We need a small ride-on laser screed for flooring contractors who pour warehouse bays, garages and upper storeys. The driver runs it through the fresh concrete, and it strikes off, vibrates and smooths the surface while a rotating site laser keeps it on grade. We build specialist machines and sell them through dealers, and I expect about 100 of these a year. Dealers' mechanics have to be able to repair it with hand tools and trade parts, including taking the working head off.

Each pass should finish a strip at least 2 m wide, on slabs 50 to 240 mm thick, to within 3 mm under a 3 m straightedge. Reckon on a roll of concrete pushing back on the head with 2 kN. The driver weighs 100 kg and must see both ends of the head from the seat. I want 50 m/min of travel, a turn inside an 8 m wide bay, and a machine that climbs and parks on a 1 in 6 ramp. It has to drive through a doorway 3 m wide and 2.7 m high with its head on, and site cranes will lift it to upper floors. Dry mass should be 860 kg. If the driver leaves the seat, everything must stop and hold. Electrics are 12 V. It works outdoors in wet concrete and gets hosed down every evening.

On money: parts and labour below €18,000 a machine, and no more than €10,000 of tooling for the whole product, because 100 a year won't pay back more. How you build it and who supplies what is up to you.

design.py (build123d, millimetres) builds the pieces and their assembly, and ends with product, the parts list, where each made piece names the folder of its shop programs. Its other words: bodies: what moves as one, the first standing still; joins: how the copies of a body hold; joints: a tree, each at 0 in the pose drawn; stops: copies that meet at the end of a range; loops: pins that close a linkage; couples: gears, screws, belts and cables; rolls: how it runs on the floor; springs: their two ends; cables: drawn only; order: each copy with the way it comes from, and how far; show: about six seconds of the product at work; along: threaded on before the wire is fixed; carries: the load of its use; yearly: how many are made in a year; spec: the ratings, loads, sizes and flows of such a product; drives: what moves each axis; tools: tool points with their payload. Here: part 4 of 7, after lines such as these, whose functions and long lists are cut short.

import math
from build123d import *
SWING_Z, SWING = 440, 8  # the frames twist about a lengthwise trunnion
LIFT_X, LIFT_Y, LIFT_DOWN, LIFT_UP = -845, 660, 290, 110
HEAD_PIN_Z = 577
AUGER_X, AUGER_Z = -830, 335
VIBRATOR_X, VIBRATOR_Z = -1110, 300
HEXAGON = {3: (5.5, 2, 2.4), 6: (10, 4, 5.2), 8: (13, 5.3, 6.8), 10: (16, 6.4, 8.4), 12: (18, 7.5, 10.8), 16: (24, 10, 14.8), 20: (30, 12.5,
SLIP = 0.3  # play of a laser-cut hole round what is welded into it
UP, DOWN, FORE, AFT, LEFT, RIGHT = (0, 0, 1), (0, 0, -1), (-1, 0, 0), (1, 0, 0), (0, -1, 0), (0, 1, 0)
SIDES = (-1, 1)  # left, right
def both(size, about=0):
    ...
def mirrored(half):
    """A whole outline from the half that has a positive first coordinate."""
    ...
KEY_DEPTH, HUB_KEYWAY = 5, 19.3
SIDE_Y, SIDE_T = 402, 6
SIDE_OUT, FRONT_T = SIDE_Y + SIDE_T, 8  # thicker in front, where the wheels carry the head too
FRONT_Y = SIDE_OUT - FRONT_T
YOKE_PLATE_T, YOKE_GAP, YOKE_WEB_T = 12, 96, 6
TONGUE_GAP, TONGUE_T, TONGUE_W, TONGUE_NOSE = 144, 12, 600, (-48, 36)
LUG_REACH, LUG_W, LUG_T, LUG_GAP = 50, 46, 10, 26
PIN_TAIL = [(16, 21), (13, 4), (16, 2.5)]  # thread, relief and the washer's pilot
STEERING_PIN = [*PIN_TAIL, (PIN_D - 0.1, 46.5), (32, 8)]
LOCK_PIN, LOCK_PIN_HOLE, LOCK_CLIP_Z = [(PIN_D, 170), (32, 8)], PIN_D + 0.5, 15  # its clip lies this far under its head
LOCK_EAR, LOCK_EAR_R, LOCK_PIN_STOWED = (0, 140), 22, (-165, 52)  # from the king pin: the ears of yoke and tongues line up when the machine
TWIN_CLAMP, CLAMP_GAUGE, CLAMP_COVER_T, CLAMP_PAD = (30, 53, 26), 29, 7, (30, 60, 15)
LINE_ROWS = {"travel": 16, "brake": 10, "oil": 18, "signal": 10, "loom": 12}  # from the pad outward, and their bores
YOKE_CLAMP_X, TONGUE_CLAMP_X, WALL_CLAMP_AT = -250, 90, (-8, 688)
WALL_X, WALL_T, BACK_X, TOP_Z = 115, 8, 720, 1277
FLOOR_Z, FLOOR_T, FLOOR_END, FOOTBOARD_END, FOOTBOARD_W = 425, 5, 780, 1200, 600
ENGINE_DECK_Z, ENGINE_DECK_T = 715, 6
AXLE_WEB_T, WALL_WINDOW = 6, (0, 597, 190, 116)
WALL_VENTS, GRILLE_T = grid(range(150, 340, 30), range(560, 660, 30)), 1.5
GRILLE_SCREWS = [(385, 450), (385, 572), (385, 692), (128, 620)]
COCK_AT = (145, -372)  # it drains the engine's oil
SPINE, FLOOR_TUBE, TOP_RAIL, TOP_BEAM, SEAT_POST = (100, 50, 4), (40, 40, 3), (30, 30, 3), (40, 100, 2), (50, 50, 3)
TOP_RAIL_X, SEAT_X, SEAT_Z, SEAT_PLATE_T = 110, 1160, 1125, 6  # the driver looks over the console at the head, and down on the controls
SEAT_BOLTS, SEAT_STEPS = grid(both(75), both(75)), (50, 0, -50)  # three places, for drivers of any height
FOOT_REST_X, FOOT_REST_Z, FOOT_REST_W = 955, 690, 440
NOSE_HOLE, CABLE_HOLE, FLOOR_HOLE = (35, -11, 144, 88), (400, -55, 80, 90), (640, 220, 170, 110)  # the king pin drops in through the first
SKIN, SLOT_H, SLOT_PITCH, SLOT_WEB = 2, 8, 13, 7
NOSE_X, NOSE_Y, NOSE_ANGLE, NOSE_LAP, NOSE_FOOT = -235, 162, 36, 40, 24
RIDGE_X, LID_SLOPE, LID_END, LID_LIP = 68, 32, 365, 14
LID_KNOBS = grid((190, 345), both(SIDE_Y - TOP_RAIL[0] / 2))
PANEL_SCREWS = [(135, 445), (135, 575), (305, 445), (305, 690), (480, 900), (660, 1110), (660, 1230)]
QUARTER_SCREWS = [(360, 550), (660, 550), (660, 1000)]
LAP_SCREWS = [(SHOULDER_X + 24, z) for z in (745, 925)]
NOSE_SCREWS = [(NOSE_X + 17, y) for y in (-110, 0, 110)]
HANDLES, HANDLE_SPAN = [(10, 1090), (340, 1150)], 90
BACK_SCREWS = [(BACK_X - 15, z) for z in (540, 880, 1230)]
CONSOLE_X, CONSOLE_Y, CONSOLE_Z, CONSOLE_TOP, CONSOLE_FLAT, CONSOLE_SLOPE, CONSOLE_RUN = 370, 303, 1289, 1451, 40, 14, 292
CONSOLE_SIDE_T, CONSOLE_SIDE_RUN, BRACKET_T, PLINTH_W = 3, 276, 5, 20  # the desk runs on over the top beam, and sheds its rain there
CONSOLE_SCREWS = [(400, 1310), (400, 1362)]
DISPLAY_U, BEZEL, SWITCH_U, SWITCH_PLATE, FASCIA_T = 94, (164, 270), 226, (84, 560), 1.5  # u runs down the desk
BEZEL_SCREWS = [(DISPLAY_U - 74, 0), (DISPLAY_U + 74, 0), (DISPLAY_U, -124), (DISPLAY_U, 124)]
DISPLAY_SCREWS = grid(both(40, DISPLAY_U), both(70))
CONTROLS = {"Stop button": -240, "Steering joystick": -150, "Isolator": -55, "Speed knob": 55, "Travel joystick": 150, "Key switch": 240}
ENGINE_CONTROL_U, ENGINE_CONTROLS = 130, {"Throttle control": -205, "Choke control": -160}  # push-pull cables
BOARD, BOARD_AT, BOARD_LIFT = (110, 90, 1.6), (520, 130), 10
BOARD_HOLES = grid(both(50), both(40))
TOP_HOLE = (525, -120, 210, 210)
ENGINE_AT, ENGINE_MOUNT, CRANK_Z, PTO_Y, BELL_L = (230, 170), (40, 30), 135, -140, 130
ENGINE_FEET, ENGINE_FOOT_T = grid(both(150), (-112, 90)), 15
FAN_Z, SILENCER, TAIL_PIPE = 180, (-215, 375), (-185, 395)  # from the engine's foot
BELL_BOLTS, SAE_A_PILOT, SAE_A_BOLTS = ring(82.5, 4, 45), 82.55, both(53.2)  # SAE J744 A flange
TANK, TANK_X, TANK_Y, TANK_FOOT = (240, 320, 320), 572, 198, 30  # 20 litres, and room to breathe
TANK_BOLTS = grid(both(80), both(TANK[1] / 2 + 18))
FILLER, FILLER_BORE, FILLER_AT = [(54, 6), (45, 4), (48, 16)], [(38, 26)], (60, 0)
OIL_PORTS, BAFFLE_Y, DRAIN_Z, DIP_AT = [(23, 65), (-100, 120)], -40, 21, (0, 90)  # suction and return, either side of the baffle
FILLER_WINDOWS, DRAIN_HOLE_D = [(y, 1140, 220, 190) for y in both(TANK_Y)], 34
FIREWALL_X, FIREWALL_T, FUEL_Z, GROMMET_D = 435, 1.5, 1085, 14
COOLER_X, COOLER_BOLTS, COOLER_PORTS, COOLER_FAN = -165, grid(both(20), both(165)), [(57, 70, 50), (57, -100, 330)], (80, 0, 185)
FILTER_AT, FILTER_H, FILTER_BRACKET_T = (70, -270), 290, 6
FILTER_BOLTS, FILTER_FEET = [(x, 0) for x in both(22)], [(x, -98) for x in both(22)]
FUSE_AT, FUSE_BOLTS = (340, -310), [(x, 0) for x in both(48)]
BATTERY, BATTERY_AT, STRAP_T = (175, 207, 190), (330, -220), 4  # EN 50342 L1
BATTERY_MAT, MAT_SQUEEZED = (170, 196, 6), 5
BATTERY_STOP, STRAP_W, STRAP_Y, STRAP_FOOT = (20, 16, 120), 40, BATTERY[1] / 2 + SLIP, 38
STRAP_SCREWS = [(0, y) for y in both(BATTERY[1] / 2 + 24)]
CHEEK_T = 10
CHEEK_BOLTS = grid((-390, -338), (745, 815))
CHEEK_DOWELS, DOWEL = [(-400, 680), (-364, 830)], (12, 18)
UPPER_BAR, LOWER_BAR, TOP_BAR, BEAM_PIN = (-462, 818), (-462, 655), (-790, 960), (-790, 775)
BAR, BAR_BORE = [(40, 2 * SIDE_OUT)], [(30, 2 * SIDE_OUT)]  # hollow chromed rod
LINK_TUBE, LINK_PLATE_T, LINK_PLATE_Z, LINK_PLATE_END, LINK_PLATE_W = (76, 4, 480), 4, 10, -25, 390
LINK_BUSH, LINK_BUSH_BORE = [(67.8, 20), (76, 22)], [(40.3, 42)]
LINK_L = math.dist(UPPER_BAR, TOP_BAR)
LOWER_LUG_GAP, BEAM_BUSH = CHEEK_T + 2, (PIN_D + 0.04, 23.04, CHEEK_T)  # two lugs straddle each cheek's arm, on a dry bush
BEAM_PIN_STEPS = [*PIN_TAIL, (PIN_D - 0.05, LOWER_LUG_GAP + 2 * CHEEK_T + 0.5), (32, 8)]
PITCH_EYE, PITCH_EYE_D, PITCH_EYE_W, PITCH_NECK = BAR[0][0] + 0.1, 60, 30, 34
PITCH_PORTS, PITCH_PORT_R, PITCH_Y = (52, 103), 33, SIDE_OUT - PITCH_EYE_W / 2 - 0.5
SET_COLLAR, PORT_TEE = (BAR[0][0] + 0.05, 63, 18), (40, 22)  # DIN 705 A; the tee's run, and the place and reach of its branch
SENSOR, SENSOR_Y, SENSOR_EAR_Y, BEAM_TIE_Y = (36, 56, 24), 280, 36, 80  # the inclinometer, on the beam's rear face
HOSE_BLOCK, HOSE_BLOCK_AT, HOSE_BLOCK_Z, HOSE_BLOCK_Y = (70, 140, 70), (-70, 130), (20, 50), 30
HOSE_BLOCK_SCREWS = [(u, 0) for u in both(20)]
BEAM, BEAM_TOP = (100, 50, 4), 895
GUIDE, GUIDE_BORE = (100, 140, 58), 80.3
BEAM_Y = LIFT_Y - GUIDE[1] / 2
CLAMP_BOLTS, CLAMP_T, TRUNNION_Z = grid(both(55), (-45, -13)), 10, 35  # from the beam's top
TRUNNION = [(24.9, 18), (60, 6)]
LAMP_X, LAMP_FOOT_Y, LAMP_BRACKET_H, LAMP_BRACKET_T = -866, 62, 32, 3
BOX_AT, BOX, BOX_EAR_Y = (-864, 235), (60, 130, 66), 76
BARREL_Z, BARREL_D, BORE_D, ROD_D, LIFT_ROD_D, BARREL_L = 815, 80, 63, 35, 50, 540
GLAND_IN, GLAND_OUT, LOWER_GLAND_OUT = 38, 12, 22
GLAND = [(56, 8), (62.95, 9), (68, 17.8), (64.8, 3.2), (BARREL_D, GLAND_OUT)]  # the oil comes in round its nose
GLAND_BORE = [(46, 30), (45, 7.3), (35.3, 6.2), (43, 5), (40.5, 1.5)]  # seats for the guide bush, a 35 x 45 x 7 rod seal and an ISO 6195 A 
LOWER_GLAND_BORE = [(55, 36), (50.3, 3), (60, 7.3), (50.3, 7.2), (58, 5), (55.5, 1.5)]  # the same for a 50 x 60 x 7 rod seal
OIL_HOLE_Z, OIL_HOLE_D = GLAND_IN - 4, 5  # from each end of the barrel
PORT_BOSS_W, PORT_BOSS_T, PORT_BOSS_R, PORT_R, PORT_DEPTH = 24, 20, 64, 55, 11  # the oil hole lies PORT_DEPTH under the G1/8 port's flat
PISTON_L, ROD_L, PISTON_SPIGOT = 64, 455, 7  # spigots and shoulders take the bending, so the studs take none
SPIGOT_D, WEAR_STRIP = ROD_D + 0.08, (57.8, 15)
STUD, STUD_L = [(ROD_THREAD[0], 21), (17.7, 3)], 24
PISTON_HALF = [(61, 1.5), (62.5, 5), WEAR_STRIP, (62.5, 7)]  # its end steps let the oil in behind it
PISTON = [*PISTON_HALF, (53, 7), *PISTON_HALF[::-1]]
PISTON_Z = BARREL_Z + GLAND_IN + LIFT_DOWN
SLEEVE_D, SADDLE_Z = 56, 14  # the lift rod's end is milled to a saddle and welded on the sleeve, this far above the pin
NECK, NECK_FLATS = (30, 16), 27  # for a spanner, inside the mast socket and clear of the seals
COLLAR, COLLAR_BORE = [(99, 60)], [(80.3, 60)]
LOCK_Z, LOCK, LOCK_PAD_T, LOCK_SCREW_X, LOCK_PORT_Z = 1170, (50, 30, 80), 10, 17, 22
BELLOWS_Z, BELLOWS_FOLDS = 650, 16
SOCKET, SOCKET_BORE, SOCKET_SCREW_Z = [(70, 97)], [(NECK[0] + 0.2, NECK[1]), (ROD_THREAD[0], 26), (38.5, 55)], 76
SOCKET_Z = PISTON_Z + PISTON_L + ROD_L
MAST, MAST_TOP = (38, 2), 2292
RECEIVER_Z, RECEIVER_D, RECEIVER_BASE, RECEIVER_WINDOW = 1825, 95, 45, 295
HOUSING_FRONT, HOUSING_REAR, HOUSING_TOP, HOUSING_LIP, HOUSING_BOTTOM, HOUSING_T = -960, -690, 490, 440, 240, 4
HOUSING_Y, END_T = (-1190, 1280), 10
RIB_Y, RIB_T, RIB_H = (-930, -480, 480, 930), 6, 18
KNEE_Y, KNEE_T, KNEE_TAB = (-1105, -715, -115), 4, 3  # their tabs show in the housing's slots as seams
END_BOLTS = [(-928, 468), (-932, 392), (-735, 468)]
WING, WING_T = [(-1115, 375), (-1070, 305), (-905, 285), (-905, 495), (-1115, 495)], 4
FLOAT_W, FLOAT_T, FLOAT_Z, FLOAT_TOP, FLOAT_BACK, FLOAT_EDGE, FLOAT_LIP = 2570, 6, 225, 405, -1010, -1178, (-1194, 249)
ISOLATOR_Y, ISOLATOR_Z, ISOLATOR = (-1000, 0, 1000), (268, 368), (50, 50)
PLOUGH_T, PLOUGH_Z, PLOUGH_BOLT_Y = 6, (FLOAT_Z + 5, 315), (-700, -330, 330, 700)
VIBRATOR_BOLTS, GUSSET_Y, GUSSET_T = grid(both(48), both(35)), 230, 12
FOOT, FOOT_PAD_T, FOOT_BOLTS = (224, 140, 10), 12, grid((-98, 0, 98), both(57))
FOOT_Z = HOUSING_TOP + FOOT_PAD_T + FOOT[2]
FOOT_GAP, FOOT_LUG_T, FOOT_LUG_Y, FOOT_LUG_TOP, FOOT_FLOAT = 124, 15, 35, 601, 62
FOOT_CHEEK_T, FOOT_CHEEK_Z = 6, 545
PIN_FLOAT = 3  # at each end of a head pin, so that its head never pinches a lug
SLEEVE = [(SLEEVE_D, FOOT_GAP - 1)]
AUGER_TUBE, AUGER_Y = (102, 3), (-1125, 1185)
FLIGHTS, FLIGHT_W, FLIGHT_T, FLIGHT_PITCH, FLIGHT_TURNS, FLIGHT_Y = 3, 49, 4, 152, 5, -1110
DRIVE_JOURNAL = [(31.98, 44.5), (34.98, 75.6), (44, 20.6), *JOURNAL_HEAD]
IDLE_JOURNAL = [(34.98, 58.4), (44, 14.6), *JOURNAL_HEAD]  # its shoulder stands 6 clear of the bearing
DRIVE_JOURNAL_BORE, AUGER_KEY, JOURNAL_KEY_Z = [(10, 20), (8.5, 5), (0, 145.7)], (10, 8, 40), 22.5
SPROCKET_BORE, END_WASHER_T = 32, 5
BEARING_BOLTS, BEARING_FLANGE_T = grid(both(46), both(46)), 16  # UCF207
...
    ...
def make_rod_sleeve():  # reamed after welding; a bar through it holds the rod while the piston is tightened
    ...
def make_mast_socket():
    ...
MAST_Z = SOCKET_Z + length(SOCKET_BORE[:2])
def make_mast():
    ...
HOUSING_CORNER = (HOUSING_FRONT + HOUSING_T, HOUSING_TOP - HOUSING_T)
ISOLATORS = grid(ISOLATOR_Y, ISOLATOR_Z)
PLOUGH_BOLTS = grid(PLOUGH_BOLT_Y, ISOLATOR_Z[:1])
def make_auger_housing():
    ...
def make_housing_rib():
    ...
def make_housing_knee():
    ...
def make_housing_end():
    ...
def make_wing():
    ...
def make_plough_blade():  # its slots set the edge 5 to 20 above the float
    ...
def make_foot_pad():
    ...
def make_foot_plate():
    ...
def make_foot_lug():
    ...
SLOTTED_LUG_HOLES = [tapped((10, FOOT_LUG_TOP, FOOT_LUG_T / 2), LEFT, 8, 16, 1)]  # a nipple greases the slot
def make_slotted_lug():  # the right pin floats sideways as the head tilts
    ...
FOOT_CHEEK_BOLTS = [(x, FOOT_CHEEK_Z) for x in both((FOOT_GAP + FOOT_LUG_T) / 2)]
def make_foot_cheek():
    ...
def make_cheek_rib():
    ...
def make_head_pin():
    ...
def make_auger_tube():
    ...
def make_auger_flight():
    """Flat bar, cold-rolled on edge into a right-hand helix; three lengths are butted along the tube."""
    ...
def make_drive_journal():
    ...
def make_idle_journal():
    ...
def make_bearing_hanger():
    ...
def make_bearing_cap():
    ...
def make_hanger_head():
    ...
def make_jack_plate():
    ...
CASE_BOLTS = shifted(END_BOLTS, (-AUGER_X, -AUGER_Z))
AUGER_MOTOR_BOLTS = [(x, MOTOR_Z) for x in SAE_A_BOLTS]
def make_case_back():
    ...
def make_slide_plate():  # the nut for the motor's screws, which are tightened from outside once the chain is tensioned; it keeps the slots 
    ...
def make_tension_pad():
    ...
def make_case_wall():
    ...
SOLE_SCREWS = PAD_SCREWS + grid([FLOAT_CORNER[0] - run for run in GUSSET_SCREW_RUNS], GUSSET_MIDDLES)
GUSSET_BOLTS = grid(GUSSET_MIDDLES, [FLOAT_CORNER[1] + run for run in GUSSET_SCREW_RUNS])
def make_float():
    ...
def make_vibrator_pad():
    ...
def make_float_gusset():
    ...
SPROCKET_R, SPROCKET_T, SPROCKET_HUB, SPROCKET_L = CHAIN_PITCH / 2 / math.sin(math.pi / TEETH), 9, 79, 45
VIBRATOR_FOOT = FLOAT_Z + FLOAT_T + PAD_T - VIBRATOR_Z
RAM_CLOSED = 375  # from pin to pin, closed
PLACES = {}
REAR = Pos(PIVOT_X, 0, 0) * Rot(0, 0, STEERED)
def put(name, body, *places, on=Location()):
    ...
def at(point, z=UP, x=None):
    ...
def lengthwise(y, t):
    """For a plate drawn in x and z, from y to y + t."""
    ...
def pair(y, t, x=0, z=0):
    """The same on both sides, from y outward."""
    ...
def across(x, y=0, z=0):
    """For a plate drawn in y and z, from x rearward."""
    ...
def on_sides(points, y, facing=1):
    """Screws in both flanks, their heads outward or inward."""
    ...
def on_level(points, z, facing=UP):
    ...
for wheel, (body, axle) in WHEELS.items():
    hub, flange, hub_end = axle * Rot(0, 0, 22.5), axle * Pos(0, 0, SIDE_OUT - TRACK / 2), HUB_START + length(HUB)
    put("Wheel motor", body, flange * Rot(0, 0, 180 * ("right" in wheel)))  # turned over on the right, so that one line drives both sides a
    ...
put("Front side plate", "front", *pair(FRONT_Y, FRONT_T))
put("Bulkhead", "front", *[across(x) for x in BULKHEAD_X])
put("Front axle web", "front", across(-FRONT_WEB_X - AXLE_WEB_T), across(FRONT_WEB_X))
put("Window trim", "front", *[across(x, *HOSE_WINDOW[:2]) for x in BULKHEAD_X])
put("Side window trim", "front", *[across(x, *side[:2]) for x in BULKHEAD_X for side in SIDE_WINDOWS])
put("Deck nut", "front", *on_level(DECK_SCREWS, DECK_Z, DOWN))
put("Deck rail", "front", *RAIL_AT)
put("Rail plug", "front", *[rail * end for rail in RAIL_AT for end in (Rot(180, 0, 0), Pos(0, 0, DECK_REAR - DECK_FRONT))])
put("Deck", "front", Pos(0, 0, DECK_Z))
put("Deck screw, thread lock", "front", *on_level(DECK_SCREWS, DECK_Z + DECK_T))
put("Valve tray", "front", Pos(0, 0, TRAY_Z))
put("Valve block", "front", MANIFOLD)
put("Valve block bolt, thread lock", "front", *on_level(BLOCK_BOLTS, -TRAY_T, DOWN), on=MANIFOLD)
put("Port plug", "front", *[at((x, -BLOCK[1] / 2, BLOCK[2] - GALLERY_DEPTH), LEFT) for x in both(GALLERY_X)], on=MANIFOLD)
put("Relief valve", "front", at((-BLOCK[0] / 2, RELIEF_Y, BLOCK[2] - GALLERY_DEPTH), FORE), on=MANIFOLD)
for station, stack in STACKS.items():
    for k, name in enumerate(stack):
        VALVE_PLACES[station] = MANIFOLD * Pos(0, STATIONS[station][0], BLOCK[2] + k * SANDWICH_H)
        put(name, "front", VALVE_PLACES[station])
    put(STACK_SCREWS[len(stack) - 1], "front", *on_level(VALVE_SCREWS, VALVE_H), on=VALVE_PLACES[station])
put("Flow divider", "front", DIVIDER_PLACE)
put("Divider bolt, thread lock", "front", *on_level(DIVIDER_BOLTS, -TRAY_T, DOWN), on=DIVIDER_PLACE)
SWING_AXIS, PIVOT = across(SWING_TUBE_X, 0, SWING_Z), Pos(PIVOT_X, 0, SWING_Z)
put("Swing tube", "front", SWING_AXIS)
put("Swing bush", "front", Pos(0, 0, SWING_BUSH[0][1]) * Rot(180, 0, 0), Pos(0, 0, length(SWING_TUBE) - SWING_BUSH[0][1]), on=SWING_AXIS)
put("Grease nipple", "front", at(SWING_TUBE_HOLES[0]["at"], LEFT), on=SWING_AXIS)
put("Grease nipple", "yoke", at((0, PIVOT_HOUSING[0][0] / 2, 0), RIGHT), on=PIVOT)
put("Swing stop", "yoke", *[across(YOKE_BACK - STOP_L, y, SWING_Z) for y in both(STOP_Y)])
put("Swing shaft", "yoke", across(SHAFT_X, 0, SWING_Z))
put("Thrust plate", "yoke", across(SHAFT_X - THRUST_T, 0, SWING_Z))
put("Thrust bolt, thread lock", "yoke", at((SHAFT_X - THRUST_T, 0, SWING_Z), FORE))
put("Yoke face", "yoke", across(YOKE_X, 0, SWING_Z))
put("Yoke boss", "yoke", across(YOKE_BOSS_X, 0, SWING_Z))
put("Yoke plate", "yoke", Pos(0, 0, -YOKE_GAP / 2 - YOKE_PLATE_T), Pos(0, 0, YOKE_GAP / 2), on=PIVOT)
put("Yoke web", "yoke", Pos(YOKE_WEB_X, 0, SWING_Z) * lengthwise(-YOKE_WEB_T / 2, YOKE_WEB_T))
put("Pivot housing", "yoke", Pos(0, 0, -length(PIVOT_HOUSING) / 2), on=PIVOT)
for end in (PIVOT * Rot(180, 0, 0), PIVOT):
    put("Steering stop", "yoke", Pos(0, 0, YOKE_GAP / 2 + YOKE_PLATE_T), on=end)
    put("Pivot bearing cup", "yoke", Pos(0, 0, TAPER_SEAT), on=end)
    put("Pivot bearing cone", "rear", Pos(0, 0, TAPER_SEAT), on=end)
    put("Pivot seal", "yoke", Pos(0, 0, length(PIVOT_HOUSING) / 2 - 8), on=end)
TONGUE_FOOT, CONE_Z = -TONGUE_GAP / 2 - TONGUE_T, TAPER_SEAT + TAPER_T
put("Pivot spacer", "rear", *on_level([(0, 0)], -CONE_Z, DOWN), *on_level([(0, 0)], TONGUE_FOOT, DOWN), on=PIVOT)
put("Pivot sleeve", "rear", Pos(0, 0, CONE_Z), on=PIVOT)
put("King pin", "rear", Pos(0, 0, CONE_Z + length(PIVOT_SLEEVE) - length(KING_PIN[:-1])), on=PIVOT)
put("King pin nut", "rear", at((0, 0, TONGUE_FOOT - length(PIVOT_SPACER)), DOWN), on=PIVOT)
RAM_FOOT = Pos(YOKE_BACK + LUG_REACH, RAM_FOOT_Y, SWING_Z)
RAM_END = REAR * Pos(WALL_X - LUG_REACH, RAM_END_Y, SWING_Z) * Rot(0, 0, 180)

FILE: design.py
RAM_LINE = RAM_END.position - RAM_FOOT.position
RAM, RAM_OUT = at(RAM_FOOT.position, UP, RAM_LINE), RAM_LINE.length - RAM_CLOSED
put("Steering cylinder", "steering cylinder", RAM * Rot(90, 0, 0))
put("Steering cylinder rod", "steering rod", RAM * Pos(RAM_OUT, 0, 0) * Rot(90, 0, 0))
for body, clevis in (("yoke", RAM_FOOT), ("rear", RAM_END)):
    tip = LUG_GAP / 2 + LUG_T - length(STEERING_PIN[:-1])
    put("Steering lug", body, Pos(0, 0, -LUG_GAP / 2 - LUG_T), Pos(0, 0, LUG_GAP / 2), on=clevis)
    put("Steering pin", body, Pos(0, 0, tip), on=clevis)
    put("Steering pin washer", body, at((0, 0, tip + length(PIN_TAIL)), DOWN), on=clevis)
    put("Steering pin nut", body, at((0, 0, tip + length(PIN_TAIL) - 3), DOWN), on=clevis)
YOKE_TOP = PIVOT * Pos(0, 0, YOKE_GAP / 2 + YOKE_PLATE_T)
put("Lock pin", "yoke", Pos(*LOCK_PIN_STOWED, -LOCK_PIN[0][1]), on=YOKE_TOP)
put("Lock pin clip", "yoke", Pos(*LOCK_PIN_STOWED, -LOCK_CLIP_Z), on=YOKE_TOP)
ROWS = list(LINE_ROWS)
CLAMP_STACKS = {"Yoke": ("yoke", YOKE_TOP * Pos(YOKE_CLAMP_X, 0, 0), ROWS), "Tongue": ("rear", REAR * Pos(TONGUE_CLAMP_X, 0, SWING_Z + TONGUE_GAP / 2 + TONGUE_T), ROWS[:2]),
                "Wall": ("rear", REAR * at((WALL_X, *WALL_CLAMP_AT), FORE, UP), ROWS[2:])}  # the lines to the wheels run on through the wall, the others rise to the engine deck
for name, (body, foot, rows) in CLAMP_STACKS.items():
    levels = [foot * Pos(0, 0, CLAMP_PAD[2] + k * TWIN_CLAMP[2]) for k in range(len(rows) + 1)]
    put("Clamp pad", body, foot)
    for row, level in zip(rows, levels):
        put(f"Twin clamp {LINE_ROWS[row]}", body, level)
    put("Clamp cover", body, levels[-1])
    put(f"{name} clamp screw, thread lock", body, levels[-1] * Pos(0, 0, CLAMP_COVER_T))


def behind(name, *places, on=Location()):
    put(name, "rear", *places, on=REAR * on)


# Rear frame
FLOOR_TOP, TOP_BEAM_X = FLOOR_Z + FLOOR_T, BACK_X - TOP_BEAM[0] / 2
TOP_BEAM_AT = at((TOP_BEAM_X, SIDE_OUT, TOP_Z + TOP_BEAM[1] / 2), LEFT, AFT)
behind("Rear side plate", *pair(SIDE_Y, SIDE_T))
behind("Front wall", across(WALL_X))
behind("Wall grille", at((WALL_X, 0, 0), FORE, LEFT), across(WALL_X - GRILLE_T))
behind("Grille screw, thread lock", *[at((WALL_X - GRILLE_T, *p), FORE) for p in mirrored(GRILLE_SCREWS)])
behind("Drain cock", at((*COCK_AT, FLOOR_Z), DOWN, AFT))
behind("Tongue", Pos(0, 0, SWING_Z + TONGUE_FOOT))
behind("Upper tongue", Pos(0, 0, SWING_Z + TONGUE_GAP / 2))
behind("Floor", Pos(0, 0, FLOOR_Z))
behind("Spine", across(WALL_X + WALL_T, 0, FLOOR_Z - SPINE[1] / 2))
behind("Floor tube", at((FLOOR_END - FLOOR_TUBE[0] / 2 - 8, SIDE_Y, FLOOR_TOP + FLOOR_TUBE[1] / 2), LEFT, AFT))
behind("Heel bar", at((SEAT_X - (SEAT_POST[0] + FLOOR_TUBE[0]) / 2, FOOTBOARD_W / 2, FLOOR_TOP + FLOOR_TUBE[1] / 2), LEFT, AFT))
behind("Axle web", across(FLOOR_END - AXLE_WEB_T - 2))
behind("Seat post", Pos(SEAT_X, 0, FLOOR_TOP))
behind("Foot rest arm", across(FOOT_REST_X + FLOOR_TUBE[0] / 2, 0, FOOT_REST_Z))
behind("Foot rest", at((FOOT_REST_X, FOOT_REST_W / 2, FOOT_REST_Z), LEFT, AFT))
behind("Seat plate", Pos(SEAT_X, 0, SEAT_Z))
behind("Seat", Pos(SEAT_X, 0, SEAT_Z + SEAT_PLATE_T))
behind("Seat bolt, thread lock", *on_level(shifted(SEAT_BOLTS, (SEAT_X, 0)), SEAT_Z, DOWN))
behind("Engine deck", Pos(0, 0, ENGINE_DECK_Z - ENGINE_DECK_T))
behind("Top rail", *[across(TOP_RAIL_X, y, TOP_Z - SKIN - TOP_RAIL[1] / 2) for y in both(SIDE_Y - TOP_RAIL[0] / 2)])
behind("Top plate", Pos(0, 0, TOP_Z - SKIN))
behind("Lid nut", *on_level(LID_KNOBS, TOP_Z - SKIN, DOWN))
behind("Wall trim", across(WALL_X, *WALL_WINDOW[:2]))
for name, opening, z in (("Nose trim", NOSE_HOLE, ENGINE_DECK_Z - ENGINE_DECK_T), ("Battery lead trim", CABLE_HOLE, ENGINE_DECK_Z - ENGINE_DECK_T), ("Floor trim", FLOOR_HOLE, FLOOR_Z), ("Top trim", TOP_HOLE, TOP_Z - SKIN)):
    behind(name, Pos(*opening[:2], z))
behind("Top beam", TOP_BEAM_AT)
behind("Top beam plug", Rot(180, 0, 0), Pos(0, 0, 2 * SIDE_OUT), on=TOP_BEAM_AT)
behind("Hand rail", Pos(TOP_BEAM_X, 0, TOP_Z + TOP_BEAM[1]))

# Hood and console
FASCIA, BOARD_PLACE = DESK.location * Pos(0, 0, FASCIA_T), Pos(*BOARD_AT, TOP_Z + BOARD_LIFT)

behind("Hood nose", Pos(NOSE_X, 0, ENGINE_DECK_Z))
behind("Nose screw", *on_level(NOSE_SCREWS, ENGINE_DECK_Z - ENGINE_DECK_T, DOWN))
behind("Hood lid", Pos(RIDGE_X, 0, TOP_Z))
behind("Lid knob", *on_level(LID_KNOBS, TOP_Z))
behind("Side panel", pair(SIDE_OUT, SKIN)[0])
behind("Intake panel", pair(SIDE_OUT, SKIN)[1])
behind("Quarter panel", *pair(SIDE_OUT, SKIN))
behind("Panel screw, thread lock", *on_sides(PANEL_SCREWS + QUARTER_SCREWS, SIDE_OUT + SKIN))
behind("Lap screw", *on_sides(LAP_SCREWS, SIDE_OUT + SKIN))
for s, (x, z) in zip(SIDES, HANDLES):
    behind("Handle", at((x, s * (SIDE_OUT + SKIN), z), (0, s, 0), AFT))
    behind("Handle screw, thread lock", *[at((x, s * SIDE_OUT, v), (0, -s, 0)) for v in both(HANDLE_SPAN / 2, z)])
behind("Back panel", Pos(BACK_X, 0, 0))
behind("Filler trim", *[across(BACK_X + SKIN, *opening[:2]) for opening in FILLER_WINDOWS])
behind("Back screw, thread lock", *on_sides(BACK_SCREWS, SIDE_OUT + SKIN))
behind("Console", Pos())
behind("Console side", *pair(CONSOLE_Y - CONSOLE_SIDE_T, CONSOLE_SIDE_T))
behind("Console bracket", *pair(CONSOLE_Y, BRACKET_T))
behind("Console screw, thread lock", *on_sides(CONSOLE_SCREWS, CONSOLE_Y + BRACKET_T))
behind("Console nut", *on_sides(CONSOLE_SCREWS, CONSOLE_Y, -1))
behind("Console plinth", at((CONSOLE_X + 10, CONSOLE_Y, (TOP_Z + CONSOLE_Z) / 2), LEFT, AFT))
behind("Display bezel", DESK.location)
behind("Switch plate", DESK.location)
behind("Bezel screw", *on_level(BEZEL_SCREWS, 0), on=FASCIA)
behind("Display screw", *on_level(DISPLAY_SCREWS, -FASCIA_T, DOWN), on=FASCIA)
for name in ("Display", "Display screen", "Display keys"):
    behind(name, Pos(DISPLAY_U, 0, 0), on=FASCIA)
for name, y in CONTROLS.items():
    behind(name, Pos(SWITCH_U, y, 0), on=FASCIA)
    behind("Panel nut", at((SWITCH_U, y, -FASCIA_T - SKIN), DOWN), on=FASCIA)
for name, y in ENGINE_CONTROLS.items():
    behind(name, Pos(ENGINE_CONTROL_U, y, 0), on=DESK.location)
    behind("Panel nut", at((ENGINE_CONTROL_U, y, -SKIN), DOWN), on=DESK.location)
behind("Relay board", BOARD_PLACE)
behind("Standoff", *on_level(BOARD_HOLES, -BOARD_LIFT), on=BOARD_PLACE)
behind("Standoff nut", *on_level(BOARD_HOLES, -BOARD_LIFT - SKIN, DOWN), on=BOARD_PLACE)
behind("Board screw", *on_level(BOARD_HOLES, BOARD[2]), on=BOARD_PLACE)

# Power pack
ENGINE = Pos(*ENGINE_AT, ENGINE_DECK_Z + ENGINE_MOUNT[1])
PTO = ENGINE * at((0, PTO_Y, CRANK_Z), LEFT, AFT)
PUMP = PTO * Pos(0, 0, BELL_L)
TANKS = [Pos(TANK_X, y, ENGINE_DECK_Z) for y in both(TANK_Y)]  # oil on the left, petrol on the right
COOLER, FILTER, BATTERY_PLACE = Pos(COOLER_X, 0, ENGINE_DECK_Z), Pos(*FILTER_AT, ENGINE_DECK_Z + FILTER_H), Pos(*BATTERY_AT, FLOOR_TOP)
behind("Engine", ENGINE)
behind("Engine mount", *on_level(ENGINE_FEET, -ENGINE_MOUNT[1]), on=ENGINE)
behind("Mount bolt, thread lock", *on_level(ENGINE_FEET, -ENGINE_MOUNT[1] - ENGINE_DECK_T, DOWN), on=ENGINE)
behind("Engine bolt", *on_level(ENGINE_FEET, ENGINE_FOOT_T), on=ENGINE)
behind("Bell housing", PTO)
behind("Bell bolt", *on_level(BELL_BOLTS, 10), on=PTO)
behind("Pump", PUMP)
behind("Pump bolt", *on_level([(0, y) for y in SAE_A_BOLTS], 12), on=PUMP)
for name, place in (("Engine crankshaft", PTO), ("Coupling", PTO), ("Pump shaft", PUMP)):
    put(name, "crankshaft", REAR * place)
for tank in TANKS:
    behind("Tank wrapper", tank)
    behind("Tank side", tank)
    behind("Tank end", across(TANK[0] / 2 - 3 - SKIN), on=tank)
    behind("Small tank boss", across(TANK[0] / 2 - 3, 0, DRAIN_Z), Pos(*DIP_AT, TANK[2]), on=tank)
    behind("Drain plug", across(TANK[0] / 2 - 3 + length(SMALL_BOSS), 0, DRAIN_Z), on=tank)
    behind("Filler neck", Pos(*FILLER_AT, TANK[2]), on=tank)
    behind("Filler cap", Pos(*FILLER_AT, TANK[2] + length(FILLER[:2])), on=tank)
    behind("Tank bolt, thread lock", *on_level(TANK_BOLTS, SKIN), on=tank)
behind("Tank base", TANKS[0])
behind("Baffle", lengthwise(BAFFLE_Y, SKIN), on=TANKS[0])
behind("Tank boss", *[at((3 - TANK[0] / 2, y, z), FORE) for y, z in OIL_PORTS], on=TANKS[0])
behind("Fuel tank base", TANKS[1])
for name, tank in zip(("Stand pipe", "Fuel tap"), TANKS):
    behind(name, Pos(*DIP_AT, TANK[2] + length(SMALL_BOSS)), on=tank)
behind("Firewall", Pos())
behind("Fuel line grommet", across(FIREWALL_X, TANK_Y + DIP_AT[1], FUEL_Z))
behind("Intake duct", at((0, 185, FAN_Z), RIGHT), on=ENGINE)
behind("Oil cooler", COOLER)
behind("Cooler bolt", *on_level(COOLER_BOLTS, 6), on=COOLER)
behind("Filter bracket", Pos(0, 0, -FILTER_H), on=FILTER)
behind("Filter head", FILTER)
behind("Filter cartridge", FILTER)
behind("Filter bolt, thread lock", *on_level(FILTER_BOLTS, FILTER_BRACKET_T), *on_level(FILTER_FEET, FILTER_BRACKET_T - FILTER_H), on=FILTER)
FUSES = Pos(*FUSE_AT, ENGINE_DECK_Z)
behind("Fuse holder", FUSES)
behind("Fuse holder bolt, thread lock", *on_level(FUSE_BOLTS, 4), on=FUSES)
behind("Battery mat", BATTERY_PLACE)
behind("Battery", Pos(0, 0, MAT_SQUEEZED), on=BATTERY_PLACE)
behind("Battery stop", *[at((x, 0, BATTERY_STOP[1] / 2), LEFT, AFT) for x in both((BATTERY[0] + BATTERY_STOP[0] + SLIP) / 2)], on=BATTERY_PLACE)
behind("Battery strap", BATTERY_PLACE)
behind("Strap screw", *on_level(STRAP_SCREWS, -FLOOR_T, DOWN), on=BATTERY_PLACE)
behind("Strap nut", *on_level(STRAP_SCREWS, STRAP_T), on=BATTERY_PLACE)

# Carrier and cross beam
LINK = at(((UPPER_BAR[0] + TOP_BAR[0]) / 2, 0, (UPPER_BAR[1] + TOP_BAR[1]) / 2), (TOP_BAR[1] - UPPER_BAR[1], 0, UPPER_BAR[0] - TOP_BAR[0]), (UPPER_BAR[0] - TOP_BAR[0], 0, UPPER_BAR[1] - TOP_BAR[1]))
HOSE_PLACE, LAMP = LINK * Pos(*HOSE_BLOCK_AT, LINK_PLATE_Z + LINK_PLATE_T), Pos(LAMP_X, 0, BEAM_TOP + LAMP_BRACKET_H)
put("Carrier cheek", "front", *pair(SIDE_OUT, CHEEK_T))
put("Cheek bolt", "front", *on_sides(CHEEK_BOLTS, SIDE_OUT + CHEEK_T))
put("Cheek dowel", "front", *on_sides(CHEEK_DOWELS, FRONT_Y))
put("Cheek nut", "front", *on_sides(CHEEK_BOLTS, FRONT_Y, -1))
put("Beam bush", "front", *on_sides([BEAM_PIN], SIDE_OUT))
for body, bar, fixing in (("front", LOWER_BAR, "Bar bolt, thread lock"), ("front", UPPER_BAR, "Lifting eye"), ("beam", TOP_BAR, "Bar bolt, thread lock")):
    put("Cross bar", body, at((bar[0], SIDE_OUT, bar[1]), LEFT))
    put("Bar plug", body, *on_sides([bar], SIDE_OUT, -1))
    put(fixing, body, *on_sides([bar], SIDE_OUT + CHEEK_T))
    if bar != LOWER_BAR:
        for s in SIDES:
            collar = at((bar[0], s * (PITCH_Y - PITCH_EYE_W / 2 - 0.5), bar[1]), (0, -s, 0), UP)
            put("Set collar", body, collar)
            put("Collar set screw, thread lock", body, at((BAR[0][0] / 2 + 16, 0, SET_COLLAR[2] / 2), AFT), on=collar)
put("Link tube", "beam", at((-LINK_L / 2, LINK_TUBE[2] / 2, 0), LEFT), on=LINK)
for s in SIDES:
    bush = LINK * at((-LINK_L / 2, s * (LINK_TUBE[2] / 2 - LINK_BUSH[0][1]), 0), (0, s, 0), UP)
    put("Link bush", "beam", bush)
    put("Link set screw", "beam", at((BAR[0][0] / 2 + 20, 0, LINK_BUSH_HOLES[0]["at"][2]), AFT), on=bush)
put("Link plate", "beam", Pos(0, 0, LINK_PLATE_Z), on=LINK)
PITCH_RAMS = {side: LINK * at((-LINK_L / 2, s * PITCH_Y, 0), (0, -s, 0), AFT) for side, s in zip(("left", "right"), SIDES)}
for side, ram in PITCH_RAMS.items():
    put("Pitch cylinder", f"{side} pitch cylinder", ram)
    put("Pitch cylinder rod", f"{side} pitch rod", ram)
put("Port tee", "left pitch cylinder", *[Pos(x, 0, PITCH_PORT_R) * Rot(0, 0, -45) for x in PITCH_PORTS], on=PITCH_RAMS["left"])
put("Hose block", "beam", HOSE_PLACE)
put("Hose block screw, thread lock", "beam", *on_level(HOSE_BLOCK_SCREWS, -LINK_PLATE_T, DOWN), on=HOSE_PLACE)
BEAM_AT = at((LIFT_X, -BEAM_Y, BEAM_TOP - BEAM[1] / 2), RIGHT, FORE)
put("Cross beam", "beam", BEAM_AT)
put("Beam tie", "beam", Pos(0, 0, BEAM_Y + BEAM_TIE_Y), on=BEAM_AT)
put("Upper lug", "beam", *pair(SIDE_OUT, CHEEK_T, LIFT_X, BEAM_TOP))
LUG_IN, LUG_OUT = both(LOWER_LUG_GAP / 2 + CHEEK_T, SIDE_OUT + CHEEK_T / 2)
put("Lower lug", "beam", *[at((LIFT_X, y, BEAM_TOP - BEAM[1]), RIGHT, AFT) for y in (-LUG_OUT, -LUG_IN - CHEEK_T, LUG_IN, LUG_OUT - CHEEK_T)])
BEAM_PIN_TIP = LUG_OUT - length(BEAM_PIN_STEPS[:-1])
put("Beam pin", "beam", *on_sides([BEAM_PIN], BEAM_PIN_TIP))
put("Beam pin washer", "beam", *on_sides([BEAM_PIN], BEAM_PIN_TIP + length(PIN_TAIL), -1))
put("Beam nut", "beam", *on_sides([BEAM_PIN], BEAM_PIN_TIP + length(PIN_TAIL) - 3, -1))
put("Lamp bracket", "beam", Pos(LAMP_X, 0, BEAM_TOP))
put("Work lamp", "beam", LAMP)
put("Work lamp lens", "beam", LAMP)
put("Lamp nut", "beam", at((0, 0, -LAMP_BRACKET_T), DOWN), on=LAMP)
put("Junction box", "beam", Pos(*BOX_AT, BEAM_TOP))
INCLINOMETER = at((LIFT_X + BEAM[0] / 2, SENSOR_Y, BEAM_TOP - BEAM[1] / 2), AFT, UP)
put("Inclinometer", "beam", INCLINOMETER)
for ear in [*on_level(LAMP_FEET + BOX_EARS, BEAM_TOP), *[INCLINOMETER * Pos(0, y, 0) for y in both(SENSOR_EAR_Y)]]:
    put("Beam rivet nut", "beam", ear * Rot(180, 0, 0))
    put("Beam screw, nylon patch", "beam", ear * Pos(0, 0, 3))  # liquid thread lock would crack the box

# Lift cylinders, masts and their feet on the head
LIFTS = {"left rod": -1, "right rod": 1}
GLANDS = [("Lower gland", "Lower guide bush", "Lower rod seal", "Lower rod wiper"), ("Gland", "Guide bush", "Rod seal", "Rod wiper")]
for body, s in LIFTS.items():
    column, inboard = Pos(LIFT_X, s * LIFT_Y, 0), (0, -s, 0)
    put("Guide block", "beam", Pos(0, 0, BEAM_TOP) * Rot(0, 0, 90 + 90 * s), on=column)
    for face in SIDES:
        plate = column * at((face * GUIDE[0] / 2, 0, BEAM_TOP), (face, 0, 0), (0, face, 0))
        put("Clamp plate", "beam", plate)
        put("Trunnion", "beam", Pos(0, TRUNNION_Z, CLAMP_T - TRUNNION[0][1]), on=plate)
        put("Clamp bolt", "beam", *on_level(CLAMP_BOLTS, CLAMP_T), on=plate)
    put("Barrel", "beam", at((0, 0, BARREL_Z), UP, inboard), on=column)
    rise = OIL_HOLE_Z + PORT_DEPTH - PORT_BOSS_T
    put("Port boss", "beam", at((0, 0, BARREL_Z + rise), UP, inboard), at((0, 0, BARREL_Z + BARREL_L - rise), DOWN, inboard), on=column)
    put("Barrel collar", "beam", Pos(0, 0, BEAM_TOP + TRUNNION_Z - length(COLLAR) / 2), on=column)
    pad = column * at((0, -s * BARREL_D / 2, LOCK_Z), inboard, AFT)
    put("Lock pad", "beam", pad)
    put("Lift lock", "beam", Pos(0, 0, LOCK_PAD_T), on=pad)
    put("Lock screw", "beam", *on_level([(x, 0) for x in both(LOCK_SCREW_X)], LOCK_PAD_T + LOCK[1]), on=pad)
    for (gland, bush, seal, wiper), bore, nose in zip(GLANDS, (LOWER_GLAND_BORE, GLAND_BORE), (at((0, 0, BARREL_Z + GLAND_IN), DOWN, AFT), Pos(0, 0, BARREL_Z + BARREL_L - GLAND_IN))):
        for name, z in ((gland, 0), (bush, 0), ("Gland O-ring", GLAND_IN - GLAND[3][1] / 2), (seal, length(bore[:-4])), (wiper, length(bore[:-2]))):
            put(name, "beam", Pos(0, 0, z), on=column * nose)
    put("Bellows", "beam", Pos(0, 0, BELLOWS_Z), on=column)
    put("Lift rod", body, Pos(0, 0, HEAD_PIN_Z + SADDLE_Z), on=column)
    put("Mast rod", body, Pos(0, 0, PISTON_Z + PISTON_L - PISTON_SPIGOT - STUD_L), on=column)
    put("Wear strip", body, *[Pos(0, 0, PISTON_Z + length(PISTON[:k])) for k, step in enumerate(PISTON) if step == WEAR_STRIP], on=column)
    for name, z in (("Piston", PISTON_Z), ("Piston seal", PISTON_Z + length(PISTON_HALF)), ("Mast socket", SOCKET_Z), ("Mast", MAST_Z), ("Mast plug", MAST_TOP), ("Laser receiver window", RECEIVER_Z + RECEIVER_BASE)):
        put(name, body, Pos(0, 0, z), on=column)
    put("Laser receiver", body, Pos(0, 0, RECEIVER_Z) * Rot(0, 0, 90 if s < 0 else 0), on=column)
    put("Mast clamp lever", body, at((MAST[0] / 2 + 20, 0, SOCKET_Z + SOCKET_SCREW_Z), AFT, (0, 0.5, 1)), on=column)
    put("Socket set screw, thread lock", body, at((NECK[0] / 2 + 20, 0, SOCKET_Z + NECK[1] / 2), AFT), on=column)
    shoulder = FOOT_GAP / 2 + FOOT_LUG_T + PIN_FLOAT
    put("Rod sleeve", body, across(-length(SLEEVE) / 2, 0, HEAD_PIN_Z), on=column)
    put("Head pin", body, at((shoulder + length(PIN_TAIL), 0, HEAD_PIN_Z), FORE), on=column)
    put("Head pin washer", body, across(shoulder, 0, HEAD_PIN_Z), on=column)
    put("Head pin nut", body, across(shoulder + 3, 0, HEAD_PIN_Z), on=column)
    put("Foot pad", "head", Pos(0, 0, HOUSING_TOP), on=column)
    put("Foot plate", "head", Pos(0, 0, FOOT_Z - FOOT[2]), on=column)
    put("Foot bolt", "head", *on_level(FOOT_BOLTS, FOOT_Z), on=column)
    put("Foot lug" if s < 0 else "Slotted lug", "head", across(-FOOT_GAP / 2 - FOOT_LUG_T), across(FOOT_GAP / 2), on=column)
put("Grease nipple", "head", *[lug * at(SLOTTED_LUG_HOLES[0]["at"], RIGHT) for _, lug in PLACES["Slotted lug"]])
put("Foot cheek", "head", *pair(FOOT_LUG_Y, FOOT_CHEEK_T), on=Pos(LIFT_X, -LIFT_Y, 0))
put("Cheek rib", "head", *[at((LIFT_X, -LIFT_Y, 0), (s, 0, 0), (0, s, 0)) for s in SIDES])
put("Foot cheek bolt, thread lock", "head", *on_sides(FOOT_CHEEK_BOLTS, FOOT_LUG_Y + FOOT_CHEEK_T), on=Pos(LIFT_X, -LIFT_Y, 0))

# Head
WALL_IN = HOUSING_FRONT + HOUSING_T
put("Auger housing", "head", Pos())
put("Housing rib", "head", *[lengthwise(y - RIB_T / 2, RIB_T) for y in RIB_Y])
put("Housing knee", "head", *[Pos(HOUSING_CORNER[0], 0, HOUSING_CORNER[1]) * lengthwise(y - KNEE_T / 2, KNEE_T) for y in KNEE_Y])
put("Housing end", "head", lengthwise(CASE_Y, END_T), lengthwise(HOUSING_Y[1], END_T))
put("Wing", "head", lengthwise(HOUSING_Y[1] + END_T, WING_T))
put("Wing bolt, thread lock", "head", *[at((x, HOUSING_Y[1] + END_T + WING_T, z), RIGHT) for x, z in END_BOLTS[:2]])
put("Plough blade", "head", across(WALL_IN))
put("Plough bolt", "head", *[at((WALL_IN + PLOUGH_T, *p), AFT) for p in PLOUGH_BOLTS])
put("Plough nut", "head", *[at((HOUSING_FRONT, *p), FORE) for p in PLOUGH_BOLTS])
put("Float isolator", "head", *[across(FLOAT_BACK, *p) for p in ISOLATORS])
put("Lower isolator bolt", "head", *[at((WALL_IN + PLOUGH_T, y, ISOLATOR_Z[0]), AFT) for y in ISOLATOR_Y])
put("Upper isolator bolt, thread lock", "head", *[at((WALL_IN, y, ISOLATOR_Z[1]), AFT) for y in ISOLATOR_Y])
put("Float", "head", Pos())
put("Float bolt, thread lock", "head", *[at((FLOAT_BACK - FLOAT_T, *p), FORE) for p in ISOLATORS])
put("Float gusset", "head", *pair(GUSSET_Y, GUSSET_T))
put("Sole screw, thread lock", "head", *on_level(SOLE_SCREWS, FLOAT_Z, DOWN))
put("Gusset bolt, thread lock", "head", *[across(FLOAT_BACK, *p) for p in GUSSET_BOLTS])
VIBRATOR = Pos(VIBRATOR_X, 0, VIBRATOR_Z)
put("Vibrator pad", "head", Pos(VIBRATOR_X, 0, FLOAT_Z + FLOAT_T))
put("Vibrator", "head", VIBRATOR)
put("Vibrator rotor", "vibrator rotor", VIBRATOR)
put("Vibrator bolt, thread lock", "head", *on_level(VIBRATOR_BOLTS, VIBRATOR_FOOT + 10), on=VIBRATOR)


def on_auger(y, facing=RIGHT, x=AFT, z=0):
    return at((AUGER_X, y, AUGER_Z + z), facing, x)


JOURNAL_Y = AUGER_Y[0] - length(DRIVE_JOURNAL[:-1])
SPROCKET_FACE = JOURNAL_Y + DRIVE_JOURNAL[0][1] - SPROCKET_L
SPROCKET_Y = SPROCKET_FACE + SPROCKET_L - (CHAIN_ROWS + SPROCKET_T) / 2
put("Auger tube", "auger", on_auger(AUGER_Y[0]))
put("Auger flight", "auger", *[on_auger(FLIGHT_Y + k * FLIGHT_TURNS * FLIGHT_PITCH) for k in range(FLIGHTS)])
put("Drive journal", "auger", on_auger(JOURNAL_Y))
put("Idle journal", "auger", on_auger(AUGER_Y[1] + length(IDLE_JOURNAL[:-1]), LEFT))
for seat in (on_auger(CASE_Y), on_auger(HANGER_Y, LEFT)):
    put("Auger bearing", "head", seat)
    put("Auger bearing outer ring", "head", seat)
    put("Auger bearing inner ring", "auger", seat)
    put("Bearing bolt", "head", *on_level(BEARING_BOLTS, BEARING_FLANGE_T), on=seat)
JACK = Pos(AUGER_X, JACK_Y, HOUSING_TOP)
put("Bearing hanger", "head", on_auger(HANGER_Y + HANGER_T, LEFT))
put("Bearing cap", "head", on_auger(HANGER_Y + HANGER_T + CAP_T, LEFT))
put("Cap screw, thread lock", "head", *on_level(CAP_SCREWS, 0, DOWN), on=PLACES["Bearing cap"][0][1])
put("Hanger head", "head", Pos(AUGER_X, JACK_Y, HANGER_TOP))
put("Jack plate", "head", JACK)
put("Hanger bolt", "head", *on_level(HANGER_BOLTS, JACK_PLATE[2]), on=JACK)
put("Jack screw", "head", *on_level(JACK_SCREWS, HANGER_TOP + JACK_PLATE[2] + 70 - HOUSING_TOP), on=JACK)
put("Jack nut", "head", *on_level(JACK_SCREWS, JACK_PLATE[2]), on=JACK)
CASE, AUGER_MOTOR = on_auger(CASE_Y, LEFT), Pos(AUGER_X, CASE_Y, AUGER_Z + MOTOR_Z)
put("Case back", "head", CASE)
put("Case wall", "head", *[Pos(0, 0, CASE_BACK_T + CASE_DEPTH / 2) * Rot(0, a, 0) for a in (0, 180)], on=CASE)
put("Case rim", "head", Pos(0, 0, CASE_BACK_T + CASE_DEPTH), on=CASE)
put("Case lid", "head", Pos(0, 0, CASE_BACK_T + CASE_DEPTH + CASE_RIM_T), on=CASE)
put("Case screw, thread lock", "head", *on_level(CASE_SCREWS, CASE_BACK_T + CASE_DEPTH + CASE_RIM_T + CASE_T), on=CASE)
put("Case bolt", "head", *on_level(CASE_BOLTS, CASE_BACK_T), on=CASE)
put("Auger motor", "head", AUGER_MOTOR)
put("Slide plate", "head", Pos(0, MOTOR_Z, CASE_BACK_T), on=CASE)
put("Auger motor screw, nylon patch", "head", *on_level(AUGER_MOTOR_BOLTS, -AUGER_FLANGE_T, DOWN), on=CASE)
for name, z in (("Tension pad", HOUSING_TOP), ("Tension nut", HOUSING_TOP + TENSION_PAD[2]), ("Tension screw", AUGER_Z + MOTOR_Z - AUGER_MOTOR_D / 2 - HEXAGON[10][1])):
    put(name, "head", Pos(AUGER_X, TENSION_Y, z))
MOTOR_PHASE = Rot(0, 0, -180 / TEETH)

put("Auger motor shaft", "auger motor", on_auger(JOURNAL_Y, z=MOTOR_Z) * MOTOR_PHASE)
for body, z, phase in (("auger", 0, Rot()), ("auger motor", MOTOR_Z, MOTOR_PHASE)):
    put("Sprocket", body, on_auger(SPROCKET_Y, z=z) * phase)
    put("Sprocket washer", body, on_auger(SPROCKET_FACE, LEFT, z=z))
    put("Sprocket bolt, thread lock", body, on_auger(SPROCKET_FACE - END_WASHER_T, LEFT, z=z))
    put("Sprocket key", body, Pos(SPROCKET_BORE / 2 - KEY_DEPTH, 0, JOURNAL_KEY_Z), on=on_auger(JOURNAL_Y, z=z) * phase)
put("Roller chain", "head", on_auger(SPROCKET_Y, x=UP))
COUPLERS = [AUGER_MOTOR * Pos(x, COUPLER_Y, COUPLER_Z) for x in both(COUPLER_X)]
DUST_CAPS = [at((-990, -1110, 505), FORE), at((-935, -1120, 545), FORE), at((-897, -1140, 600), FORE)]
TETHER_RING, TETHER_Z = (28.5, 6), 177  # it is stretched over the foot of the ferrule
put("Coupler guard", "head", Pos(0, COUPLER_Y, COUPLER_Z), on=AUGER_MOTOR)
put("Guard bolt, thread lock", "head", *on_level(shifted(GUARD_BOLTS, (0, COUPLER_Y)), COUPLER_Z + GUARD_T), on=AUGER_MOTOR)
put("Quick coupler", "head", *COUPLERS)
put("Dust cap", "head", *DUST_CAPS)
put("Tether ring", "head", *[coupler * Pos(0, 0, TETHER_Z) for coupler in COUPLERS])


def copies(name, piece):
    return [place * piece for _, place in PLACES[name]]


if __name__ == "__main__":
    assembly = Compound(children=[
        *copies("Wheel disc", make_wheel_disc()),  # Wheel disc
        *copies("Rim band", make_rim_band()),  # Rim band
        *copies("Rim bead", make_rim_bead()),  # Rim bead
        *copies("Lock ring", make_lock_ring()),  # Lock ring
        *copies("Hub", make_hub()),  # Hub
        *copies("Hub plate", make_hub_plate()),  # Hub plate
        *copies("Front side plate", make_front_side_plate()),  # Front side plate
        *copies("Bulkhead", make_bulkhead()),  # Bulkhead
        *copies("Front axle web", make_front_axle_web()),  # Front axle web
        *copies("Deck rail", make_deck_rail()),  # Deck rail
        *copies("Deck", make_deck()),  # Deck
        *copies("Valve tray", make_valve_tray()),  # Valve tray
        *copies("Valve block", make_valve_block()),  # Valve block
        *copies("Swing tube", make_swing_tube()),  # Swing tube
        *copies("Swing bush", make_swing_bush()),  # Swing bush
        *copies("Swing stop", make_swing_stop()),  # Swing stop
        *copies("Steering stop", make_steering_stop()),  # Steering stop
        *copies("Swing shaft", make_swing_shaft()),  # Swing shaft
        *copies("Thrust plate", make_thrust_plate()),  # Thrust plate
        *copies("Yoke face", make_yoke_face()),  # Yoke face
        *copies("Yoke boss", make_yoke_boss()),  # Yoke boss
        *copies("Yoke plate", make_yoke_plate()),  # Yoke plate
        *copies("Yoke web", make_yoke_web()),  # Yoke web
        *copies("Pivot housing", make_pivot_housing()),  # Pivot housing
        *copies("Pivot spacer", make_pivot_spacer()),  # Pivot spacer
        *copies("Pivot sleeve", make_pivot_sleeve()),  # Pivot sleeve
        *copies("King pin", make_king_pin()),  # King pin
        *copies("Steering lug", make_steering_lug()),  # Steering lug
        *copies("Steering pin", make_steering_pin()),  # Steering pin
        *copies("Lock pin", make_lock_pin()),  # Lock pin
        *copies("Clamp pad", make_clamp_pad()),  # Clamp pad
        *copies("Rear side plate", make_rear_side_plate()),  # Rear side plate
        *copies("Front wall", make_front_wall()),  # Front wall
        *copies("Wall grille", make_wall_grille()),  # Wall grille
        *copies("Tongue", make_tongue()),  # Tongue
        *copies("Upper tongue", make_upper_tongue()),  # Upper tongue
        *copies("Floor", make_floor()),  # Floor
        *copies("Spine", make_spine()),  # Spine
        *copies("Floor tube", make_floor_tube()),  # Floor tube
        *copies("Heel bar", make_heel_bar()),  # Heel bar
        *copies("Axle web", make_axle_web()),  # Axle web
        *copies("Seat post", make_seat_post()),  # Seat post
        *copies("Foot rest arm", make_foot_rest_arm()),  # Foot rest arm
        *copies("Foot rest", make_foot_rest()),  # Foot rest
        *copies("Seat plate", make_seat_plate()),  # Seat plate
        *copies("Engine deck", make_engine_deck()),  # Engine deck
        *copies("Top rail", make_top_rail()),  # Top rail
        *copies("Top plate", make_top_plate()),  # Top plate
        *copies("Top beam", make_top_beam()),  # Top beam
        *copies("Hand rail", make_hand_rail()),  # Hand rail
        *copies("Hood nose", make_hood_nose()),  # Hood nose
        *copies("Hood lid", make_hood_lid()),  # Hood lid
        *copies("Side panel", make_side_panel()),  # Side panel
        *copies("Intake panel", make_intake_panel()),  # Intake panel
        *copies("Quarter panel", make_quarter_panel()),  # Quarter panel
        *copies("Back panel", make_back_panel()),  # Back panel
        *copies("Console", make_console()),  # Console
        *copies("Console side", make_console_side()),  # Console side
        *copies("Console bracket", make_console_bracket()),  # Console bracket
        *copies("Console plinth", make_console_plinth()),  # Console plinth
        *copies("Display bezel", make_display_bezel()),  # Display bezel
        *copies("Switch plate", make_switch_plate()),  # Switch plate
        *copies("Relay board", make_relay_board()),  # Relay board
        *copies("Tank wrapper", make_tank_wrapper()),  # Tank wrapper
        *copies("Tank side", make_tank_side()),  # Tank side
        *copies("Tank base", make_tank_base()),  # Tank base
        *copies("Fuel tank base", make_fuel_tank_base()),  # Fuel tank base
        *copies("Baffle", make_baffle()),  # Baffle
        *copies("Tank end", make_tank_end()),  # Tank end
        *copies("Tank boss", make_tank_boss()),  # Tank boss
        *copies("Small tank boss", make_small_tank_boss()),  # Small tank boss
        *copies("Filler neck", make_filler_neck()),  # Filler neck
        *copies("Firewall", make_firewall()),  # Firewall
        *copies("Filter bracket", make_filter_bracket()),  # Filter bracket
        *copies("Battery mat", make_battery_mat()),  # Battery mat
        *copies("Battery stop", make_battery_stop()),  # Battery stop
        *copies("Battery strap", make_battery_strap()),  # Battery strap
        *copies("Carrier cheek", make_carrier_cheek()),  # Carrier cheek
        *copies("Cross bar", make_cross_bar()),  # Cross bar
        *copies("Bar plug", make_bar_plug()),  # Bar plug
        *copies("Link tube", make_link_tube()),  # Link tube
        *copies("Link bush", make_link_bush()),  # Link bush
        *copies("Link plate", make_link_plate()),  # Link plate
        *copies("Hose block", make_hose_block()),  # Hose block
        *copies("Cross beam", make_cross_beam()),  # Cross beam
        *copies("Upper lug", make_upper_lug()),  # Upper lug
        *copies("Lower lug", make_lower_lug()),  # Lower lug
        *copies("Beam pin", make_beam_pin()),  # Beam pin
        *copies("Lamp bracket", make_lamp_bracket()),  # Lamp bracket
        *copies("Guide block", make_guide_block()),  # Guide block
        *copies("Clamp plate", make_clamp_plate()),  # Clamp plate
        *copies("Trunnion", make_trunnion()),  # Trunnion
        *copies("Barrel", make_barrel()),  # Barrel
        *copies("Port boss", make_port_boss()),  # Port boss
        *copies("Barrel collar", make_barrel_collar()),  # Barrel collar
        *copies("Lock pad", make_lock_pad()),  # Lock pad
        *copies("Gland", make_gland()),  # Gland
        *copies("Guide bush", make_guide_bush()),  # Guide bush
        *copies("Lower gland", make_lower_gland()),  # Lower gland
        *copies("Lower guide bush", make_lower_guide_bush()),  # Lower guide bush
        *copies("Piston", make_piston()),  # Piston
        *copies("Lift rod", make_lift_rod()),  # Lift rod
        *copies("Mast rod", make_mast_rod()),  # Mast rod
        *copies("Rod sleeve", make_rod_sleeve()),  # Rod sleeve
        *copies("Mast socket", make_mast_socket()),  # Mast socket
        *copies("Mast", make_mast()),  # Mast
        *copies("Head pin", make_head_pin()),  # Head pin
        *copies("Foot pad", make_foot_pad()),  # Foot pad
        *copies("Foot plate", make_foot_plate()),  # Foot plate
        *copies("Foot lug", make_foot_lug()),  # Foot lug
        *copies("Slotted lug", make_slotted_lug()),  # Slotted lug
        *copies("Foot cheek", make_foot_cheek()),  # Foot cheek
        *copies("Cheek rib", make_cheek_rib()),  # Cheek rib
        *copies("Auger housing", make_auger_housing()),  # Auger housing
        *copies("Housing rib", make_housing_rib()),  # Housing rib
        *copies("Housing knee", make_housing_knee()),  # Housing knee
        *copies("Housing end", make_housing_end()),  # Housing end
        *copies("Wing", make_wing()),  # Wing
        *copies("Plough blade", make_plough_blade()),  # Plough blade
        *copies("Float", make_float()),  # Float
        *copies("Float gusset", make_float_gusset()),  # Float gusset
        *copies("Vibrator pad", make_vibrator_pad()),  # Vibrator pad
        *copies("Auger tube", make_auger_tube()),  # Auger tube
        *copies("Auger flight", make_auger_flight()),  # Auger flight
        *copies("Drive journal", make_drive_journal()),  # Drive journal
        *copies("Idle journal", make_idle_journal()),  # Idle journal
        *copies("Bearing hanger", make_bearing_hanger()),  # Bearing hanger
        *copies("Bearing cap", make_bearing_cap()),  # Bearing cap
        *copies("Hanger head", make_hanger_head()),  # Hanger head
        *copies("Jack plate", make_jack_plate()),  # Jack plate
        *copies("Tension pad", make_tension_pad()),  # Tension pad
        *copies("Case back", make_case_back()),  # Case back
        *copies("Slide plate", make_slide_plate()),  # Slide plate
        *copies("Case wall", make_case_wall()),  # Case wall
